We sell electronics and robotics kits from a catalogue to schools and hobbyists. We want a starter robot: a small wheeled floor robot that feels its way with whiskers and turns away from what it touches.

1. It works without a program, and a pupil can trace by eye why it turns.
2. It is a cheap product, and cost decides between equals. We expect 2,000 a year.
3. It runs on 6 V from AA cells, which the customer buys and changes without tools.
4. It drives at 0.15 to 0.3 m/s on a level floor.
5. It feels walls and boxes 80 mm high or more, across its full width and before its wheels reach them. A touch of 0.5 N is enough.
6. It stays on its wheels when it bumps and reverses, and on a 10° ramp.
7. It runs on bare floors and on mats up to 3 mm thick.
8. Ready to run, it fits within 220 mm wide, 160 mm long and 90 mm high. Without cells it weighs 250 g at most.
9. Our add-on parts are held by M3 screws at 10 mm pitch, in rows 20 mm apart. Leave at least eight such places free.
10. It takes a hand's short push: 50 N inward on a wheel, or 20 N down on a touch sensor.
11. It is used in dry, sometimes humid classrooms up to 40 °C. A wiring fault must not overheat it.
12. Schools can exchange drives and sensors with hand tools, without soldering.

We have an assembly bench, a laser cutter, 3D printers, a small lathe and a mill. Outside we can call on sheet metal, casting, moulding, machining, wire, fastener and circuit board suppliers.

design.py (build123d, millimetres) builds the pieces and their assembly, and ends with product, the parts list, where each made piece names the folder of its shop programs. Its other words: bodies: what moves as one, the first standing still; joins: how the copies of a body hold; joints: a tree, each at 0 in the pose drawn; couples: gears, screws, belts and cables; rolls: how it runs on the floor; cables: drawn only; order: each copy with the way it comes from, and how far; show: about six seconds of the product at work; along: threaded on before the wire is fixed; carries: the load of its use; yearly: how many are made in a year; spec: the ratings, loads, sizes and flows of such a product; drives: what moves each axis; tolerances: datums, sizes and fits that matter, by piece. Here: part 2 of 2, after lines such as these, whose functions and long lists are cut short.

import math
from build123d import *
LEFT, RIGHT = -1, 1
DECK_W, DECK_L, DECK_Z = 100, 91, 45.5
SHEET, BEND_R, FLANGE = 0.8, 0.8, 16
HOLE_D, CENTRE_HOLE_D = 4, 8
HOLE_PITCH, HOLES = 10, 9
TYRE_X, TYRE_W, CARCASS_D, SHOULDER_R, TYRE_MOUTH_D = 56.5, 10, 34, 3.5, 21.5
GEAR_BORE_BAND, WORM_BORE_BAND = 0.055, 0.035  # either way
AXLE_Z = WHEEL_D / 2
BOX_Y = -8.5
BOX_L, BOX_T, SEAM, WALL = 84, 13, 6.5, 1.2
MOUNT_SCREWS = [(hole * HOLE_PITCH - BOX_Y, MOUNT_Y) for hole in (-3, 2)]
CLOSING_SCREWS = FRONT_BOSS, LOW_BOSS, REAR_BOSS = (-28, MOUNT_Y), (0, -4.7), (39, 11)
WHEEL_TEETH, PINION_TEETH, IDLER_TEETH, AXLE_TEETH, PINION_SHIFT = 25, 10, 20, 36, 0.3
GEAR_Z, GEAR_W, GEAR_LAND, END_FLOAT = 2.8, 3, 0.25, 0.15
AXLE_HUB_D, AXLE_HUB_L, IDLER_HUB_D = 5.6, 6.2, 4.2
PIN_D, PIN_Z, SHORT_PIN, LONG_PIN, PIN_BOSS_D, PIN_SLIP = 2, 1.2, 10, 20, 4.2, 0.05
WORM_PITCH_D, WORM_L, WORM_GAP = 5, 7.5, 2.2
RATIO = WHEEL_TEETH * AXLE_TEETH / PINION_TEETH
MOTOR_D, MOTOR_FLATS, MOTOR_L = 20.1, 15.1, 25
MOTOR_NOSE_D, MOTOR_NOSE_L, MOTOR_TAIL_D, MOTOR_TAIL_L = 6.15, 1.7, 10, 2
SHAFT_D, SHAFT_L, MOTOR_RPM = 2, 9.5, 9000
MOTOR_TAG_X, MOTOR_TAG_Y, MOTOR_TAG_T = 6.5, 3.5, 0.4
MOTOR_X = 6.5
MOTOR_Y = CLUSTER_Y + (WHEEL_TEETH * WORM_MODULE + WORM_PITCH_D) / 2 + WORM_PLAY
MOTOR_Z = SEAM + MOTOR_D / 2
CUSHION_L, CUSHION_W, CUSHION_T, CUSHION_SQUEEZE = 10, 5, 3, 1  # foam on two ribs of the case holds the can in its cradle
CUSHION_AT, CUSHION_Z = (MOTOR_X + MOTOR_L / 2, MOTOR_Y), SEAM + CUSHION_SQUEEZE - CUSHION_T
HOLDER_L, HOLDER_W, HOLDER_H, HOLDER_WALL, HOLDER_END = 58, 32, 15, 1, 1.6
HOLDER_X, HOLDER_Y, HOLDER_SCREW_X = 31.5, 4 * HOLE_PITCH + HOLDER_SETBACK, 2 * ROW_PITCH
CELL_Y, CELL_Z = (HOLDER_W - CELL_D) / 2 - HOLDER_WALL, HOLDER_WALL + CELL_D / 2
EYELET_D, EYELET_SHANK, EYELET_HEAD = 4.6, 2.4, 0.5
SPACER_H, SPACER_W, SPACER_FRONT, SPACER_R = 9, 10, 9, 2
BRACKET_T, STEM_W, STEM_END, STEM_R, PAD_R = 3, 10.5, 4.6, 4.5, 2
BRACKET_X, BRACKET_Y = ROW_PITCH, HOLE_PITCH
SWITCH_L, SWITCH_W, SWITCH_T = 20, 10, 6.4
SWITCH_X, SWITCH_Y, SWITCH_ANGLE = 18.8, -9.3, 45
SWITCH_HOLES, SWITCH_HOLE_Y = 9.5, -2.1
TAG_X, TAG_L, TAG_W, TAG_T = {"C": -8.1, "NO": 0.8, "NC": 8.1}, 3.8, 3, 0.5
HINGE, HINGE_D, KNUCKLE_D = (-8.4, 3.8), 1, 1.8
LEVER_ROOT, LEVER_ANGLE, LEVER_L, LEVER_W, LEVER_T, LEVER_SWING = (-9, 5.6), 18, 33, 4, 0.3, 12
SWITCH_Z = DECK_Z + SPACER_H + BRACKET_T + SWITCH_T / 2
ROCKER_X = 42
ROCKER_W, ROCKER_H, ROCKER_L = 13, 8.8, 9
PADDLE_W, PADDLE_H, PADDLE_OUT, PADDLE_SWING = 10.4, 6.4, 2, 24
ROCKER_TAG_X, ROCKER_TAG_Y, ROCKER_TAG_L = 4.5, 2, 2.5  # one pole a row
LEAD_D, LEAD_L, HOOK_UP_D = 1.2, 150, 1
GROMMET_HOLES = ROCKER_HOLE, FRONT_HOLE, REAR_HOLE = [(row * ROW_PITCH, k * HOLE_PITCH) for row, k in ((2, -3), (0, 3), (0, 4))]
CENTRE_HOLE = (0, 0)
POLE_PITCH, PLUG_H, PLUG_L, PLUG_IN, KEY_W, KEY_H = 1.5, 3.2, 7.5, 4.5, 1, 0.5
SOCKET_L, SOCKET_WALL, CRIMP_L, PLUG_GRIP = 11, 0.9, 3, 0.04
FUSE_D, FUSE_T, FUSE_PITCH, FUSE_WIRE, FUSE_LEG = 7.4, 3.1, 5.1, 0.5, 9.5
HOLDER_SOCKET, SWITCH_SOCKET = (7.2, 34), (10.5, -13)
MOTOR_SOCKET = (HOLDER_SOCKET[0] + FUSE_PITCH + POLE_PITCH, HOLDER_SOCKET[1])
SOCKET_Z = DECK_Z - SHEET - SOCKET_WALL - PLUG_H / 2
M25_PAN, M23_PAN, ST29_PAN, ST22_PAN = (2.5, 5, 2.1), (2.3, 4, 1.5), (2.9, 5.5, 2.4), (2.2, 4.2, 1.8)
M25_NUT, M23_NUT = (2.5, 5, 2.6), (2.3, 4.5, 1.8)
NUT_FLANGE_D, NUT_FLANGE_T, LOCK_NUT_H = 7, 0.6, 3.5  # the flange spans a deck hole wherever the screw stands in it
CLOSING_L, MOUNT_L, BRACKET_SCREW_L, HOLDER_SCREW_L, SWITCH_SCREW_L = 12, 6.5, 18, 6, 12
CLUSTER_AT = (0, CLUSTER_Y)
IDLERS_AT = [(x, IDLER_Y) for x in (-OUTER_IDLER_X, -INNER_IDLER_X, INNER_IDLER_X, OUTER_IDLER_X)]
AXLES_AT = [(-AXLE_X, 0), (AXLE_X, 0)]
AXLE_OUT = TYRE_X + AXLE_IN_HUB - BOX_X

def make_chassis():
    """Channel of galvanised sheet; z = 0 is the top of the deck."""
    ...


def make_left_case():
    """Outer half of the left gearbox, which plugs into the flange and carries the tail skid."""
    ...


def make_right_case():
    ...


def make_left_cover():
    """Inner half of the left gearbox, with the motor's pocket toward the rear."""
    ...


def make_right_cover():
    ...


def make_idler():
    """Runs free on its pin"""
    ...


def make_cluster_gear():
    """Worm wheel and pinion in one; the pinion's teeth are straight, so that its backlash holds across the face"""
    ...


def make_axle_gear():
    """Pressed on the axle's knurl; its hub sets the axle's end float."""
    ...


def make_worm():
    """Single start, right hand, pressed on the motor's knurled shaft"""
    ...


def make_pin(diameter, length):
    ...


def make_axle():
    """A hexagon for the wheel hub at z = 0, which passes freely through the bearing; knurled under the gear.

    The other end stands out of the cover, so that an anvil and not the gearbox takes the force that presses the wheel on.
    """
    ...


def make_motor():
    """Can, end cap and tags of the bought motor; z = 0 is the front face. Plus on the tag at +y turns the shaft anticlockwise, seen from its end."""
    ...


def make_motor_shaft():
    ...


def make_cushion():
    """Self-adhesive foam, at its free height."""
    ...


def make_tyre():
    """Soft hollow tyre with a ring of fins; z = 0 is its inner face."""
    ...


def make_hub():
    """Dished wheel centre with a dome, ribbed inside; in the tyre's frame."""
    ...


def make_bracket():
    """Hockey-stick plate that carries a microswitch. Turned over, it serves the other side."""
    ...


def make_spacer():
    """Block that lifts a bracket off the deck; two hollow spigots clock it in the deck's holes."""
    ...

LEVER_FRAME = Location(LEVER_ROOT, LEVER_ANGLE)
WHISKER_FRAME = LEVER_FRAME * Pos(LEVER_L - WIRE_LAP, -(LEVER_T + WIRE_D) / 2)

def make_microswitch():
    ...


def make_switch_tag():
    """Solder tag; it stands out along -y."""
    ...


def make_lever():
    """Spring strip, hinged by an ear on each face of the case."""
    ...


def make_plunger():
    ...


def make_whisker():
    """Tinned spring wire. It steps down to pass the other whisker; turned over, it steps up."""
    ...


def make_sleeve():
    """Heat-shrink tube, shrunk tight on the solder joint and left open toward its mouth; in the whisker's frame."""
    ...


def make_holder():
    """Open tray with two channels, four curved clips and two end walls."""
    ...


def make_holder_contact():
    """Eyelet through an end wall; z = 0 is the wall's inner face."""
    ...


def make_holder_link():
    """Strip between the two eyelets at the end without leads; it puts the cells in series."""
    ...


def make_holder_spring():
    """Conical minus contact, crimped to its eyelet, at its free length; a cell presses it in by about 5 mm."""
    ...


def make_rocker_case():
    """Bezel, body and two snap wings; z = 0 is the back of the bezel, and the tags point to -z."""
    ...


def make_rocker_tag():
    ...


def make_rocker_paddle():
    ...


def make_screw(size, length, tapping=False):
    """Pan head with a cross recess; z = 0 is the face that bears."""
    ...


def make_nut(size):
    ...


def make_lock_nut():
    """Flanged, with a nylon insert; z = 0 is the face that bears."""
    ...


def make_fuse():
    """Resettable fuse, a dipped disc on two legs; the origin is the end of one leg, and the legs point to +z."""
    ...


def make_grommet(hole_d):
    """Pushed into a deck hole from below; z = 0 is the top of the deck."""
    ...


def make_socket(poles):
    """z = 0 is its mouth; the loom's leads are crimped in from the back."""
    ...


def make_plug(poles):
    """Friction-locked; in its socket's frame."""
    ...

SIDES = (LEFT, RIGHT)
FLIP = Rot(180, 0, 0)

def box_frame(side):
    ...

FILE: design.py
def in_box(side, at, z, angle=0.0):
    """A place in a gearbox, with x counted toward the rear on both sides."""
    return box_frame(side) * Pos(-side * at[0], at[1], z) * Rot(0, 0, angle if side == LEFT else 180 - angle)


def motor_frame(side):
    return Plane(in_box(side, (MOTOR_X, MOTOR_Y), MOTOR_Z).position, x_dir=(-side, 0, 0), z_dir=(0, -1, 0)).location


def worm_frame(side):
    return Plane(in_box(side, (MOTOR_X - WORM_GAP, MOTOR_Y), MOTOR_Z).position, x_dir=(0, 0, -1), z_dir=(0, -1, 0)).location


def socket_frame(x, y):
    return Plane((x, y, SOCKET_Z), x_dir=(-1, 0, 0), z_dir=(0, 1, 0)).location


def fuse_frame(side):
    """Its legs are crimped into the neighbouring poles of the holder's and the motor's socket."""
    return socket_frame(side * (HOLDER_SOCKET[0] + MOTOR_SOCKET[0]) / 2, HOLDER_SOCKET[1]) * Pos(-FUSE_PITCH / 2, 0, CRIMP_L - SOCKET_L)


def wheel_frame(side, at):
    return Plane((side * TYRE_X, BOX_Y + at[0], AXLE_Z), x_dir=(0, 0, -1), z_dir=(side, 0, 0)).location


def switch_frame(side):
    angle = math.radians(SWITCH_ANGLE)
    return Plane((side * SWITCH_X, SWITCH_Y, SWITCH_Z), x_dir=(-side * math.cos(angle), -math.sin(angle), 0), z_dir=(0, 0, side)).location


def bracket_frame(side):
    return Pos(side * BRACKET_X, BRACKET_Y, DECK_Z + SPACER_H + BRACKET_T * (side == LEFT)) * Rot(0, 180 * (side == LEFT), 0)


def holder_frame(side):
    return Pos(side * HOLDER_X, HOLDER_Y, DECK_Z)


def contact_frame(side, end, row):
    return holder_frame(side) * Pos(end * (HOLDER_L / 2 - HOLDER_END), row * CELL_Y, CELL_Z) * Rot(0, -90 * end, 0)


def meshed(angle, at, teeth, next_at, next_teeth):
    """The angle at which the next gear's gap takes this gear's tooth."""
    line = math.degrees(math.atan2(next_at[1] - at[1], next_at[0] - at[0]))
    return line + 180 + ((line - angle) * teeth + 180) / next_teeth


CLUSTER_ANGLE = 90
IDLER_ANGLES, AXLE_ANGLES = [0.0] * 4, [0.0] * 2
for end, inner, outer in ((0, 1, 0), (1, 2, 3)):
    IDLER_ANGLES[inner] = meshed(CLUSTER_ANGLE, CLUSTER_AT, PINION_TEETH, IDLERS_AT[inner], IDLER_TEETH)
    IDLER_ANGLES[outer] = meshed(IDLER_ANGLES[inner], IDLERS_AT[inner], IDLER_TEETH, IDLERS_AT[outer], IDLER_TEETH)
    AXLE_ANGLES[end] = meshed(IDLER_ANGLES[outer], IDLERS_AT[outer], IDLER_TEETH, AXLES_AT[end], AXLE_TEETH)

ROCKER_FRAME = Plane((ROCKER_X, -DECK_L / 2, DECK_Z + ROCKER_H / 2), x_dir=(1, 0, 0), z_dir=(0, -1, 0)).location
BRACKET_SCREWS = [(side * BRACKET_X, BRACKET_Y + k * HOLE_PITCH) for side in SIDES for k in (0, 1)]
HOLDER_SCREWS = [(side * HOLDER_SCREW_X, HOLDER_Y) for side in SIDES]
SWITCH_SCREWS = [tuple((switch_frame(side) * Pos(way * SWITCH_HOLES / 2, SWITCH_HOLE_Y)).position)[:2] for side in SIDES for way in (-1, 1)]
REAR_SOCKETS = [(side * x, y) for side in SIDES for x, y in (HOLDER_SOCKET, MOTOR_SOCKET)]
SWITCH_SOCKETS = [(side * SWITCH_SOCKET[0], SWITCH_SOCKET[1]) for side in SIDES]
ROCKER_TAGS = [(x * ROCKER_TAG_X, y * ROCKER_TAG_Y) for x in (-1, 1) for y in (-1, 1)]

if __name__ == "__main__":
    idler, cluster, axle_gear, worm = make_idler(), make_cluster_gear(), make_axle_gear(), make_worm()
    axle, hub, tyre, motor, shaft = make_axle(), make_hub(), make_tyre(), make_motor(), make_motor_shaft()
    short_pin, long_pin = make_pin(PIN_D, SHORT_PIN), make_pin(PIN_D, LONG_PIN)
    bracket, spacer, whisker, sleeve = make_bracket(), make_spacer(), make_whisker(), make_sleeve()
    switch, tag, lever, plunger, rocker_tag = make_microswitch(), make_switch_tag(), make_lever(), make_plunger(), make_rocker_tag()
    holder, contact, link, spring = make_holder(), make_holder_contact(), make_holder_link(), make_holder_spring()
    closing_screw, mount_screw = make_screw(ST22_PAN, CLOSING_L, tapping=True), make_screw(ST29_PAN, MOUNT_L, tapping=True)
    bracket_screw, holder_screw, switch_screw = make_screw(M25_PAN, BRACKET_SCREW_L), make_screw(M25_PAN, HOLDER_SCREW_L), make_screw(M23_PAN, SWITCH_SCREW_L)
    lock_nut, switch_nut = make_lock_nut(), make_nut(M23_NUT)
    fuse, grommet, cushion = make_fuse(), make_grommet(HOLE_D), make_cushion()
    power_socket, power_plug, switch_socket, switch_plug = make_socket(2), make_plug(2), make_socket(3), make_plug(3)
    assembly = Compound(children=[
        Pos(0, 0, DECK_Z) * make_chassis(),  # Chassis-1
        box_frame(LEFT) * make_left_case(),  # Left case-1
        box_frame(RIGHT) * make_right_case(),  # Right case-1
        box_frame(LEFT) * make_left_cover(),  # Left cover-1
        box_frame(RIGHT) * make_right_cover(),  # Right cover-1
        *[motor_frame(s) * motor for s in SIDES],  # Motor
        *[motor_frame(s) * shaft for s in SIDES],  # Motor shaft
        *[in_box(s, CUSHION_AT, CUSHION_Z) * cushion for s in SIDES],  # Motor cushion
        *[worm_frame(s) * worm for s in SIDES],  # Worm
        *[in_box(s, CLUSTER_AT, PIN_Z) * long_pin for s in SIDES],  # Cluster pin
        *[in_box(s, CLUSTER_AT, GEAR_Z, CLUSTER_ANGLE) * cluster for s in SIDES],  # Cluster gear
        *[in_box(s, at, PIN_Z) * short_pin for s in SIDES for at in IDLERS_AT],  # Idler pin
        *[in_box(s, at, GEAR_Z, a) * idler for s in SIDES for at, a in zip(IDLERS_AT, IDLER_ANGLES)],  # Idler
        *[in_box(s, at, GEAR_Z, a) * axle_gear for s in SIDES for at, a in zip(AXLES_AT, AXLE_ANGLES)],  # Axle gear
        *[in_box(s, at, -AXLE_OUT) * axle for s in SIDES for at in AXLES_AT],  # Axle
        *[wheel_frame(s, at) * hub for s in SIDES for at in AXLES_AT],  # Hub
        *[wheel_frame(s, at) * tyre for s in SIDES for at in AXLES_AT],  # Tyre
        *[in_box(s, at, BOX_T) * closing_screw for s in SIDES for at in CLOSING_SCREWS],  # Closing screw
        *[in_box(s, at, -SHEET) * FLIP * mount_screw for s in SIDES for at in MOUNT_SCREWS],  # Gearbox screw
        *[Pos(s * BRACKET_X, BRACKET_Y, DECK_Z) * spacer for s in SIDES],  # Spacer
        *[bracket_frame(s) * bracket for s in SIDES],  # Bracket
        *[Pos(x, y, DECK_Z + SPACER_H + BRACKET_T) * bracket_screw for x, y in BRACKET_SCREWS],  # Bracket screw
        *[switch_frame(s) * switch for s in SIDES],  # Microswitch
        *[switch_frame(s) * Pos(x, -SWITCH_W / 2) * tag for s in SIDES for x in TAG_X.values()],  # Switch tag
        *[switch_frame(s) * lever for s in SIDES],  # Lever
        *[switch_frame(s) * plunger for s in SIDES],  # Plunger
        *[switch_frame(s) * WHISKER_FRAME * whisker for s in SIDES],  # Whisker
        *[switch_frame(s) * WHISKER_FRAME * sleeve for s in SIDES],  # Sleeve
        *[Pos(x, y, SWITCH_Z + SWITCH_T / 2) * switch_screw for x, y in SWITCH_SCREWS],  # Switch screw
        *[Pos(x, y, DECK_Z + SPACER_H) * FLIP * switch_nut for x, y in SWITCH_SCREWS],  # Switch nut
        *[holder_frame(s) * holder for s in SIDES],  # Battery holder
        *[contact_frame(s, end, row) * contact for s in SIDES for end in (-1, 1) for row in (-1, 1)],  # Holder contact
        *[contact_frame(s, -s, 0) * Pos(0, 0, -HOLDER_END) * link for s in SIDES],  # Holder link
        *[contact_frame(s, end, end) * spring for s in SIDES for end in (-1, 1)],  # Holder spring
        *[Pos(x, y, DECK_Z + HOLDER_WALL) * holder_screw for x, y in HOLDER_SCREWS],  # Holder screw
        *[Pos(x, y, DECK_Z - SHEET) * FLIP * lock_nut for x, y in BRACKET_SCREWS],  # Bracket nut
        *[Pos(x, y, DECK_Z - SHEET) * FLIP * lock_nut for x, y in HOLDER_SCREWS],  # Holder nut
        *[Pos(x, y, DECK_Z) * grommet for x, y in GROMMET_HOLES],  # Grommet
        Pos(0, 0, DECK_Z) * make_grommet(CENTRE_HOLE_D),  # Centre grommet-1
        *[socket_frame(*at) * power_socket for at in REAR_SOCKETS],  # Power socket
        *[socket_frame(*at) * power_plug for at in REAR_SOCKETS],  # Power plug
        *[socket_frame(*at) * switch_socket for at in SWITCH_SOCKETS],  # Switch socket
        *[socket_frame(*at) * switch_plug for at in SWITCH_SOCKETS],  # Switch plug
        *[fuse_frame(s) * fuse for s in SIDES],  # Fuse
        ROCKER_FRAME * make_rocker_case(),  # Rocker switch-1
        ROCKER_FRAME * Rot(0, PADDLE_SWING / 2, 0) * make_rocker_paddle(),  # Rocker paddle-1
        *[ROCKER_FRAME * Pos(x, y, -ROCKER_L) * rocker_tag for x, y in ROCKER_TAGS],  # Rocker tag
    ])


def point(place):
    return [round(v, 3) for v in place.position]


def copies(name, first, count):
    return [f"{name}-{k}" for k in range(first, first + count)]


RATED_TORQUE, PEAK_TORQUE = 0.025, 0.054
MOTOR = f"DC motor 130, 3 V, {MOTOR_RPM} rpm free, 0.75 A and 1.85 mN m stalled, knurled shaft"
MICROSWITCH = "subminiature microswitch, changeover, 3 A, long lever, spring return at 0.2 N"
HOLDER = f"battery holder 2 x AA, 3 V, with {LEAD_L} mm leads"
ROCKER = "miniature rocker switch 15 x 10, two poles, 3 A"
CONNECTOR = f"keyed, wire to wire, {POLE_PITCH} mm pitch, 2 A"
LOCK_NUT = {"bought": f"flanged nylon-insert nut M2.5, flange {NUT_FLANGE_D}", "material": "steel", "finish": "zinc steel",
            "threads": [{"male": False, "d": M25_NUT[0], "pitch": 0.45, "from": [0, 0, 0], "to": [0, 0, LOCK_NUT_H]}]}

bodies, joints, couples, joins, drives, wheels = {"frame": []}, [], [], [], [], []
box_steps, mount_steps, wheel_steps, whisker_steps = [], [], [], []


def hinge(name, members, place, axis=(1, 0, 0), **more):
    bodies[name] = members
    joints.append({"name": name, "type": "hinge", "on": "frame", "moves": name, "at": point(place), "axis": list(axis), **more})


for n, (side, word) in enumerate(zip(SIDES, ("left", "right")), 1):
    case, cover, out, inward = f"{word.title()} case-1", f"{word.title()} cover-1", [side, 0, 0], [-side, 0, 0]
    idlers, pins = copies("Idler", 4 * n - 3, 4), copies("Idler pin", 4 * n - 3, 4)
    front, rear = 2 * n - 1, 2 * n

    for k, end, at in zip((front, rear), ("front", "rear"), AXLES_AT):
        hinge(f"{word} {end} wheel", [f"{piece}-{k}" for piece in ("Axle", "Axle gear", "Hub", "Tyre")], in_box(side, at, SEAM))
        wheels.append([f"{word} {end} wheel", f"Tyre-{k}"])
        joins += [[f"Axle gear-{k}", f"Axle-{k}", "press"], [f"Hub-{k}", f"Axle-{k}", "press"], [f"Tyre-{k}", f"Hub-{k}", "press"]]
        box_steps.append({"group": f"{word} {end} axle", "steps": [{"put": [f"Axle-{k}"]}, {"put": [f"Axle gear-{k}"], "from": inward, "travel": 16}]})
        wheel_steps += [{"group": f"{word} {end} wheel", "steps": [{"put": [f"Hub-{k}"]}, {"put": [f"Tyre-{k}"], "from": out, "travel": 15}]},
                        {"put": [f"@{word} {end} wheel"], "from": out, "travel": 12}]
    for k, at in enumerate(IDLERS_AT):
        hinge(f"{word} idler {k + 1}", [idlers[k]], in_box(side, at, GEAR_Z + GEAR_W / 2))
    hinge(f"{word} cluster", [f"Cluster gear-{n}"], in_box(side, CLUSTER_AT, SEAM))
    hinge(f"{word} motor", [f"Motor shaft-{n}", f"Worm-{n}"], motor_frame(side), (0, -1, 0))
    hinge(f"{word} whisker", [f"{piece}-{n}" for piece in ("Lever", "Plunger", "Whisker", "Sleeve")], switch_frame(side) * Pos(HINGE), (0, 0, -side),
          range=[0, LEVER_SWING], holds_by="load")

    train = [(f"{word} front wheel", f"Axle gear-{front}", AXLE_TEETH), *[(f"{word} idler {k + 1}", idlers[k], IDLER_TEETH) for k in (0, 1)],
             (f"{word} cluster", f"Cluster gear-{n}", PINION_TEETH), *[(f"{word} idler {k + 1}", idlers[k], IDLER_TEETH) for k in (2, 3)],
             (f"{word} rear wheel", f"Axle gear-{rear}", AXLE_TEETH)]
    couples += [{"follows": b[0], "drive": a[0], "ratio": -a[2] / b[2], "between": [b[1], a[1]]} for a, b in zip(train, train[1:])]
    couples.append({"follows": f"{word} motor", "drive": f"{word} cluster", "ratio": -WHEEL_TEETH, "between": [f"Worm-{n}", f"Cluster gear-{n}"]})
    # Both wheels of a side: 0.76 mN m at 0.36 A (1.62 stalled at 0.67 A, behind 0.5 ohms of cells, fuse and leads) x 90 x 0.37 through worm and spurs;
    # 100 rpm free, or 0.23 m/s. On a floor the tyres slip at about the rated torque, so the motors don't stall.
    drives.append({"joint": f"{word} front wheel", "by": [f"Motor-{n}", f"Motor shaft-{n}"], "rated": RATED_TORQUE, "peak": PEAK_TORQUE, "speed": round(MOTOR_RPM * 6 / RATIO)})

    joins += [[f"Worm-{n}", f"Motor shaft-{n}", "press"], [f"Whisker-{n}", f"Lever-{n}", "solder"], [f"Motor cushion-{n}", case, "glue"],
              *[[f"Fuse-{n}", socket, "crimp"] for socket in copies("Power socket", 2 * n - 1, 2)],
              [f"Sleeve-{n}", f"Lever-{n}", "press"],  # it grips because it is shrunk on with hot air
              [f"Holder spring-{2 * n - 1}", f"Holder contact-{4 * n - 3}", "crimp"], [f"Holder spring-{2 * n}", f"Holder contact-{4 * n}", "crimp"],
              *[[f"Holder link-{n}", eyelet, "crimp"] for eyelet in copies("Holder contact", 2 * n + 1, 2)]]

    box_steps += [
        {"group": f"{word} motor", "steps": [{"put": [f"Motor-{n}", f"Motor shaft-{n}"]}, {"put": [f"Worm-{n}"], "from": [0, -1, 0], "travel": 10}]},
        {"group": f"{word} case", "steps": [{"put": [case]}, {"put": [f"Motor cushion-{n}"], "from": inward, "travel": 10}]},
        {"group": f"{word} gearbox", "steps": [
            {"put": [cover]},
            {"put": [f"Cluster pin-{n}", *pins], "from": out, "travel": 20},
            {"put": [f"@{word} motor"], "from": out, "travel": 28},
            {"put": [f"Cluster gear-{n}"], "from": out, "travel": 20},
            {"put": idlers[1:3], "from": out, "travel": 8},
            {"put": idlers[::3], "from": out, "travel": 8},
            {"put": [f"@{word} front axle"], "from": out, "travel": 18},
            {"put": [f"@{word} rear axle"], "from": out, "travel": 18},
            {"put": [f"@{word} case"], "from": out, "travel": 26},
            {"put": copies("Closing screw", 3 * n - 2, 3), "from": inward, "travel": 14}]}]
    mount_steps += [{"put": [f"@{word} gearbox"], "path": [[-side * SHEET, 0, 0], [0, 0, -30]]}, {"put": copies("Gearbox screw", 2 * n - 1, 2), "from": out, "travel": 9}]

    along_lever = [round(v, 4) for v in Plane(switch_frame(side) * LEVER_FRAME).x_dir]
    # The sleeve waits further out on the wire while the lap is soldered, and is then slid back over it
    whisker_steps += [
        {"group": f"{word} feeler", "steps": [{"put": [f"Whisker-{n}"]}, {"put": [f"Sleeve-{n}"], "along": f"Whisker-{n}"}]},
        {"group": f"{word} sensor", "steps": [
            {"put": [f"Microswitch-{n}", f"Lever-{n}", f"Plunger-{n}", *copies("Switch tag", 3 * n - 2, 3)]},
            {"put": [f"@{word} feeler"], "from": along_lever, "travel": 12},
            {"put": [f"Bracket-{n}"], "from": [0, 0, -1], "travel": 10},
            {"put": copies("Switch screw", 2 * n - 1, 2), "from": [0, 0, 1], "travel": 14},
            {"put": copies("Switch nut", 2 * n - 1, 2), "from": [0, 0, -1], "travel": 6}]}]

sockets = copies("Power socket", 1, 4) + copies("Switch socket", 1, 2)
plugs = copies("Power plug", 1, 4) + copies("Switch plug", 1, 2)
joins += [[socket, "Chassis-1", "glue"] for socket in sockets]  # epoxy
joins += [[plug, socket, "press"] for plug, socket in zip(plugs, sockets)]

order = [
    *box_steps, *whisker_steps,
    {"put": ["Chassis-1"]},
    {"put": [*copies("Grommet", 1, 3), "Centre grommet-1"], "from": [0, 0, -1], "travel": 18},
    *[{"put": [socket], "from": [0, 0, -1], "travel": 18} for socket in sockets],
    {"put": copies("Fuse", 1, 2), "from": [0, -1, 0], "travel": 5},
    {"put": copies("Spacer", 1, 2), "from": [0, 0, 1], "travel": 12},
    {"put": ["@right sensor"], "from": [0, 0, 1], "travel": 20},
    {"put": ["@left sensor"], "from": [0, 0, 1], "travel": 20},
    {"put": copies("Bracket screw", 1, 4), "from": [0, 0, 1], "travel": 20},
    *[{"put": [f"Battery holder-{n}", f"Holder link-{n}", *copies("Holder contact", 4 * n - 3, 4), *copies("Holder spring", 2 * n - 1, 2)],
       "from": [0, 0, 1], "travel": 20} for n in (1, 2)],
    {"put": copies("Holder screw", 1, 2), "from": [0, 0, 1], "travel": 20},
    {"put": [*copies("Bracket nut", 1, 4), *copies("Holder nut", 1, 2)], "from": [0, 0, -1], "travel": 18},
    {"put": ["Rocker switch-1", "Rocker paddle-1", *copies("Rocker tag", 1, 4)], "from": [0, 0, 1], "travel": 12},
    *mount_steps,
    {"put": plugs, "from": [0, 1, 0], "travel": 6},
    *wheel_steps]

hinge("on-off", ["Rocker paddle-1"], ROCKER_FRAME, (0, 0, -1), range=[0, PADDLE_SWING], holds_by=["Rocker switch-1", "Rocker paddle-1"])
joins.append(["Rocker switch-1", "Chassis-1", "glue"])  # epoxy


def on_side(side, *stations):
    """The right side's stations, or their mirror images."""
    return [tuple(side * v if k % 3 == 0 else v for k, v in enumerate(station)) for station in stations]


def lead(colour, start, leaves, way, end, arrives, d=HOOK_UP_D):
    """A stranded 26 AWG lead from one terminal to another. A station of its way is a point, or a point and a heading."""
    stations = [(*start, *leaves), *way, (*end, *arrives)]
    points = [Vector(s[:3]) for s in stations]
    through = []
    for k, (station, at) in enumerate(zip(stations, points)):
        heading = Vector(station[3:]) if station[3:] else (at - points[k - 1]).normalized() + (points[k + 1] - at).normalized()
        through.append(["frame", [round(v, 2) for v in at], [round(v, 3) for v in heading.normalized()]])
    return {"d": d, "finish": f"{colour} plastic", "through": through}


def through_deck(heading, hole, dx=0.0, dy=0.0):
    """The station at which a lead passes a grommet."""
    return hole[0] + dx, hole[1] + dy, DECK_Z - SHEET / 2, *heading


def pack(side, row):
    return (contact_frame(side, side, row) * Pos(0, 0, -HOLDER_END - EYELET_HEAD - LEAD_D / 2)).position


def switch_tag(side, name):
    return (switch_frame(side) * Pos(TAG_X[name], -SWITCH_W / 2 - TAG_L)).position


def motor_tag(side, sign):
    """The right motor lies turned over, so its plus tag is the lower one."""
    return (motor_frame(side) * Pos(MOTOR_TAG_X, sign * MOTOR_TAG_Y, -MOTOR_L - MOTOR_TAIL_L)).position


def pole(side, socket, k, at_plug=False):
    """Where a lead enters a socket's back, or its plug's; k counts pitches outward from the middle of the row."""
    x, y = socket
    return Vector(side * (x + k * POLE_PITCH), y + (PLUG_L - PLUG_IN if at_plug else -SOCKET_L), SOCKET_Z)


def fuse_leg(side):
    """The underside of the leg in the motor's socket, where the tap is soldered on and sleeved."""
    return pole(side, MOTOR_SOCKET, INNER) - Vector(0, HOOK_UP_D / 2, (FUSE_WIRE + HOOK_UP_D) / 2)


def rocker_tag_at(x, y):
    return (ROCKER_FRAME * Pos(x * (ROCKER_TAG_X - (TAG_T + HOOK_UP_D) / 2), y * ROCKER_TAG_Y, -ROCKER_L - ROCKER_TAG_L / 2)).position


UP, DOWN, FORE, AFT = (0, 0, 1), (0, 0, -1), (0, -1, 0), (0, 1, 0)
FRONT_ROW, REAR_ROW, UPPER, LOWER = -1, 1, 1, -1
INNER, OUTER, NC, NO, COMMON = -0.5, 0.5, -1, 0, 1  # poles

# Supply: the two holders in series give +3 V and -3 V about their joint, the tap. Going forward the right motor runs on the right holder
#   and the left motor on the left one, so that all four cells empty alike: 0.14 A each on a level floor, 0.36 A at the rated torque, 0.67 A stalled.
#   Only during a turn do both draw on one holder: 0.72 A at the rated torque, 1.2 A stalled.
# Fuses: each holder reaches the tap through its own resettable fuse, which holds 0.9 A (0.75 A at 40 C) and trips at 1.8 A; a short draws 6 A.
# Stop: the rocker's two poles break the +3 V and the -3 V lead, which cuts both drives.
# Sensors and drivers: the right microswitch has +3 V on NC and -3 V on NO, and its C feeds the right motor's plus tag. The left one has -3 V on NC
#   and +3 V on NO, and its C feeds the left motor's minus tag. The motors' other tags are the tap. Both worms are right-handed, so both sides
#   run forward until a pressed whisker reverses the side that is far from the obstacle.
# Holders, motors and microswitches come with their leads soldered and sleeved, and plug into a loom that is made up with the rocker before that is fixed.
#   The microswitches' plugs pass the centre grommet; at the small grommets the crimped contacts go through first and then click into their housings.
# There is no board
cables = [
    # The holders' own leads, to their plugs
    lead("red", pack(RIGHT, FRONT_ROW), (0.1, 1.2, -0.1),
         [(63, 48.5, 52.5), (61, 57.4, 53), (53, 57.9, 55.5), (45.5, 55.9, 59.5), (31, 49.5, 67), (19, 44, 73.5), (10, 37, 73), (3.5, 32, 66.5), (0, 30, 57),
          through_deck(DOWN, FRONT_HOLE), (-1, 35, 35.5), (1.5, 40.5, 35.5), (5, 41.5, 39.5)],
         pole(RIGHT, HOLDER_SOCKET, INNER, at_plug=True), FORE, LEAD_D),
    lead("black", pack(RIGHT, REAR_ROW), (0.2, 1, -0.2),
         [(61.5, 56.9, 54.5), (53, 59.4, 56), (44, 57.9, 59.5), (31, 54.5, 66), (19, 49, 71), (8, 44, 69), (2.5, 41, 63.5), (1, 40, 57),
          through_deck(DOWN, REAR_HOLE, 0.8, -0.3), (1.5, 43.5, 39), (5.5, 53, 38), (12.5, 50.5, 43)],
         pole(RIGHT, HOLDER_SOCKET, OUTER, at_plug=True), FORE, LEAD_D),
    lead("black", pack(LEFT, FRONT_ROW), (-0.1, 1.2, -0.2),
         [(-62, 46, 52.5), (-61.5, 56.9, 52.5), (-52, 57.4, 56.5), (-48, 56.9, 58.5), (-39.5, 55.5, 62.5), (-30, 53.5, 67), (-19, 49, 70), (-10, 44, 69.5),
          (-3.5, 41, 65.5), (-1, 40, 58), through_deck(DOWN, REAR_HOLE, -0.6, -0.6), (0.5, 43.5, 34), (-5, 47, 33), (-9, 45.5, 38)],
         pole(LEFT, HOLDER_SOCKET, INNER, at_plug=True), FORE, LEAD_D),
    lead("red", pack(LEFT, REAR_ROW), (-0.2, 1, 0),
         [(-61, 57.9, 54.5), (-47.5, 58.4, 53.5), (-11.5, 58.9, 51), (-2, 57.4, 52), (-0.5, 46, 51.5),
          through_deck(DOWN, REAR_HOLE, -0.2, 0.6), (-1, 46.5, 37.5), (-6, 49, 36.5), (-10.5, 46.5, 39)],
         pole(LEFT, HOLDER_SOCKET, OUTER, at_plug=True), FORE, LEAD_D),
    # Each motor's tags to its plug
    *[lead("red" if level == -s else "black", motor_tag(s, -s * level), AFT, on_side(s, *way), pole(s, MOTOR_SOCKET, k, at_plug=True), FORE)
      for s in SIDES for level, k, way in (
          (UPPER, INNER, [(23, 37, 39.5), (19.5, 43, 41.5), (15, 42.5, 42.5)]),
          (LOWER, OUTER, [(23, 34.5, 34.5), (21.5, 41, 37), (17.5, 42, 41)]))],
    # Each microswitch's tags to its plug
    *[lead(colour, switch_tag(s, name), *on_side(s, leaves), on_side(s, *way), pole(s, SWITCH_SOCKET, k, at_plug=True), FORE)
      for s in SIDES for colour, name, k, leaves, way in (
          ("black", "C", COMMON, (-1, 0.7, 0), [(11.5, 4, 56.5), (4.5, 2.5, 50.5), through_deck(DOWN, CENTRE_HOLE, 1.5, 1.5), (4, -0.5, 40.5), (10, -4.5, 41)]),
          ("black", "NO", NO, (-1, 0.7, -0.3), [(7, -1.5, 54), through_deck(DOWN, CENTRE_HOLE, 1.5), (3.5, -1, 41.5), (9.5, -5, 42)]),
          ("red", "NC", NC, (-1, 1, -0.5), [(4, -5, 53.5), through_deck(DOWN, CENTRE_HOLE, 1.5, -1.5), (3.5, -2.5, 41.5), (8, -6.5, 41.5)]))],
    # Loom, +3 V: the right holder's socket to the rocker, and on to the right NC and the left NO
    lead("red", pole(RIGHT, HOLDER_SOCKET, INNER), FORE,
         [(6, 15, 40.5), (10.5, 1, 38.5), (18, -14, 38), (27, -22, 41), (34, -26, 39.5), through_deck(UP, ROCKER_HOLE, 0.3, 0.9)],
         rocker_tag_at(RIGHT, UPPER), (0.5, -0.9, 0)),
    lead("red", rocker_tag_at(LEFT, UPPER), (0.7, 0.8, -0.2),
         [through_deck(DOWN, ROCKER_HOLE, 0, -0.8), (34, -31.5, 39.5), (23, -32.5, 40.5), (11.5, -29.5, 44)], pole(RIGHT, SWITCH_SOCKET, NC), AFT),
    lead("red", pole(RIGHT, SWITCH_SOCKET, NC), FORE, [(-1, -29.5, 42.5)], pole(LEFT, SWITCH_SOCKET, NO), AFT),
    # Loom, -3 V: the left holder's socket to the rocker, and on to the right NO and the left NC
    lead("black", pole(LEFT, HOLDER_SOCKET, INNER), FORE,
         [(-3.5, 15, 39.5), (2, -0.5, 35.5), (11.5, -19, 35), (23, -29.5, 39.5), (35, -29, 39.5), through_deck(UP, ROCKER_HOLE, 0.8, -0.1), (42.5, -31.5, 48.5)],
         rocker_tag_at(RIGHT, LOWER), (0.5, -0.7, -0.5)),
    lead("black", rocker_tag_at(LEFT, LOWER), (0.1, 1, 0.6),
         [(39, -31, 48), through_deck(DOWN, ROCKER_HOLE, -0.7, 0.6), (36, -30, 41), (24.5, -30, 44), (13, -29, 42)], pole(RIGHT, SWITCH_SOCKET, NO), AFT),
    lead("black", pole(RIGHT, SWITCH_SOCKET, NO), FORE, [(1, -30, 38.5)], pole(LEFT, SWITCH_SOCKET, NC), AFT),
    # Loom: each C to its motor's socket, and the tap between the two fuses
    *[lead("black", pole(s, SWITCH_SOCKET, COMMON), FORE, on_side(s, (13, -29, 38), (14, -25, 32), (14, 0, 35), (14.5, 14, 38.5)), pole(s, MOTOR_SOCKET, OUTER), AFT)
      for s in SIDES],
    lead("black", fuse_leg(LEFT), (0.3, -0.3, -1), [(0, 21.5, 39)], fuse_leg(RIGHT), (0.3, 0.3, 1)),
]

product = {
    "name": "Whisker bump robot",
    "yearly": 2000,
    "pieces": {
        "Chassis": {"folder": "chassis", "material": "galvanised steel DX51D", "finish": "zinc steel"},
        "Left case": {"folder": "left_case", "material": "ABS", "finish": "black plastic"},
        "Right case": {"folder": "right_case", "material": "ABS", "finish": "black plastic"},
        "Left cover": {"folder": "left_cover", "material": "ABS", "finish": "black plastic"},
        "Right cover": {"folder": "right_cover", "material": "ABS", "finish": "black plastic"},
        "Worm": {"folder": "worm", "material": "acetal (POM)", "finish": "white plastic"},
        "Cluster gear": {"folder": "cluster_gear", "material": "PA6", "finish": "white plastic"},
        "Idler": {"folder": "idler", "material": "acetal (POM)", "finish": "white plastic"},
        "Axle gear": {"folder": "axle_gear", "material": "acetal (POM)", "finish": "white plastic"},
        "Axle": {"folder": "axle", "material": "cold-heading steel C10C", "finish": "nickel"},
        "Hub": {"folder": "hub", "material": "PP", "finish": "black plastic"},
        "Tyre": {"folder": "tyre", "material": "TPE", "finish": "black rubber"},
        "Spacer": {"folder": "spacer", "material": "ABS", "finish": "#e0cc10 plastic"},
        "Bracket": {"folder": "bracket", "material": "acrylic", "finish": "white plastic"},
        "Whisker": {"folder": "whisker", "material": "spring steel", "finish": "tin"},
        "Motor": {"bought": MOTOR, "material": "steel", "finish": "zinc steel", "grams": 16.5},
        "Motor shaft": {"bought": MOTOR, "material": "steel", "finish": "steel", "grams": 0.8},
        "Microswitch": {"bought": MICROSWITCH, "material": "PA6-GF30", "finish": "black plastic", "grams": 1.4},
        "Switch tag": {"bought": MICROSWITCH, "material": "brass", "finish": "tin", "grams": 0.04},
        "Lever": {"bought": MICROSWITCH, "material": "steel", "finish": "nickel", "grams": 0.4},

        "Plunger": {"bought": MICROSWITCH, "material": "acetal (POM)", "finish": "#d8303a plastic", "grams": 0.05},
        "Sleeve": {"bought": "heat-shrink sleeve 4.8 mm, 2:1, 32 long", "material": "TPE", "finish": "#48b4dc plastic", "grams": 0.2},
        "Grommet": {"bought": "push-in grommet for a 4 mm hole, bore 3", "material": "silicone", "finish": "clear", "grams": 0.03},
        "Centre grommet": {"bought": "push-in grommet for an 8 mm hole, bore 7", "material": "silicone", "finish": "clear", "grams": 0.07},
        "Motor cushion": {"bought": f"self-adhesive EVA foam pad {CUSHION_L} x {CUSHION_W} x {CUSHION_T}", "material": "foam", "finish": "black rubber", "grams": 0.02},
        "Power socket": {"bought": f"socket, 2 poles, {CONNECTOR}", "material": "PA6", "finish": "white plastic", "grams": 0.3},
        "Power plug": {"bought": f"plug, 2 poles, {CONNECTOR}", "material": "PA6", "finish": "white plastic", "grams": 0.12},
        "Switch socket": {"bought": f"socket, 3 poles, {CONNECTOR}", "material": "PA6", "finish": "white plastic", "grams": 0.4},
        "Switch plug": {"bought": f"plug, 3 poles, {CONNECTOR}", "material": "PA6", "finish": "white plastic", "grams": 0.17},
        "Fuse": {"bought": "resettable PTC fuse, radial, 30 V, holds 0.9 A, trips at 1.8 A, 0.1 ohms", "material": "epoxy", "finish": "#c89a28 plastic", "grams": 0.3},
        "Battery holder": {"bought": HOLDER, "material": "PP", "finish": "black plastic", "grams": 6.5},
        "Holder contact": {"bought": HOLDER, "material": "brass", "finish": "nickel", "grams": 0.2},
        "Holder link": {"bought": HOLDER, "material": "brass", "finish": "nickel", "grams": 0.06},
        "Holder spring": {"bought": HOLDER, "material": "spring steel", "finish": "nickel", "grams": 0.25},
        "Rocker switch": {"bought": ROCKER, "material": "PA6", "finish": "black plastic", "grams": 1.4},
        "Rocker paddle": {"bought": ROCKER, "material": "PA6", "finish": "black plastic", "grams": 0.3},
        "Rocker tag": {"bought": ROCKER, "material": "brass", "finish": "tin", "grams": 0.025},
        "Cluster pin": {"bought": f"ISO2338 {PIN_D}x{LONG_PIN}"},
        "Idler pin": {"bought": f"ISO2338 {PIN_D}x{SHORT_PIN}"},
        "Closing screw": {"bought": f"TAPPING 2.2x{CLOSING_L}", "finish": "blackened steel"},
        "Gearbox screw": {"bought": f"TAPPING 2.9x{MOUNT_L}"},
        "Bracket screw": {"bought": f"ISO7045 M2.5x{BRACKET_SCREW_L}"},
        "Holder screw": {"bought": f"ISO7045 M2.5x{HOLDER_SCREW_L}"},
        "Switch screw": {"bought": f"JIS B1111 pan head screw M2.3x{SWITCH_SCREW_L}, nylon patch", "material": "steel", "finish": "zinc steel",
                         "threads": [{"male": True, "d": M23_PAN[0], "pitch": 0.4, "from": [0, 0, 0], "to": [0, 0, -SWITCH_SCREW_L]}]},
        "Bracket nut": LOCK_NUT,
        "Holder nut": LOCK_NUT,
        "Switch nut": {"bought": "JIS B1181 nut M2.3", "material": "steel", "finish": "zinc steel",
                       "threads": [{"male": False, "d": M23_NUT[0], "pitch": 0.4, "from": [0, 0, 0], "to": [0, 0, M23_NUT[2]]}]},
    },
    "tolerances": {piece: {"features": [{"at": [0, 0, length / 2], "size": [-band, band]}]}
                   for piece, length, band in (("Axle gear", AXLE_HUB_L, GEAR_BORE_BAND), ("Worm", WORM_L, WORM_BORE_BAND))},
    "bodies": bodies,
    "joins": joins,
    "joints": joints,
    "couples": couples,
    "drives": drives,
    "rolls": {"along": [0, -1, 0], "wheels": wheels},
    "cables": cables,
    "order": order,
    "show": [
        {"move": {"on-off": PADDLE_SWING}, "seconds": 0.4},
        {"move": {"roll": 150}, "seconds": 1.6, "steady": True},
        {"move": {"right whisker": LEVER_SWING}, "seconds": 0.4},
        {"move": {"left whisker": LEVER_SWING}, "seconds": 0.4},
        {"move": {"roll": 60}, "seconds": 1.2, "steady": True},
        {"move": {"left whisker": 0, "right whisker": 0}, "seconds": 0.4},
        {"move": {"roll": 200}, "seconds": 1.6, "steady": True},
    ],
    "carries": [{"on": ["Battery holder-1", "Battery holder-2"], "newtons": 1}],  # four AA cells
    "spec": {"grams": 218, "volts": 6,
             "loads": [{"joint": f"{word} front wheel", "newton_metres": PEAK_TORQUE} for word in ("left", "right")]
             + [{"on": "Hub-1", "newtons": 50, "way": [1, 0, 0]}, {"on": "Microswitch-1", "newtons": 20, "way": [0, 0, -1]}]},  # a hand's short push
}
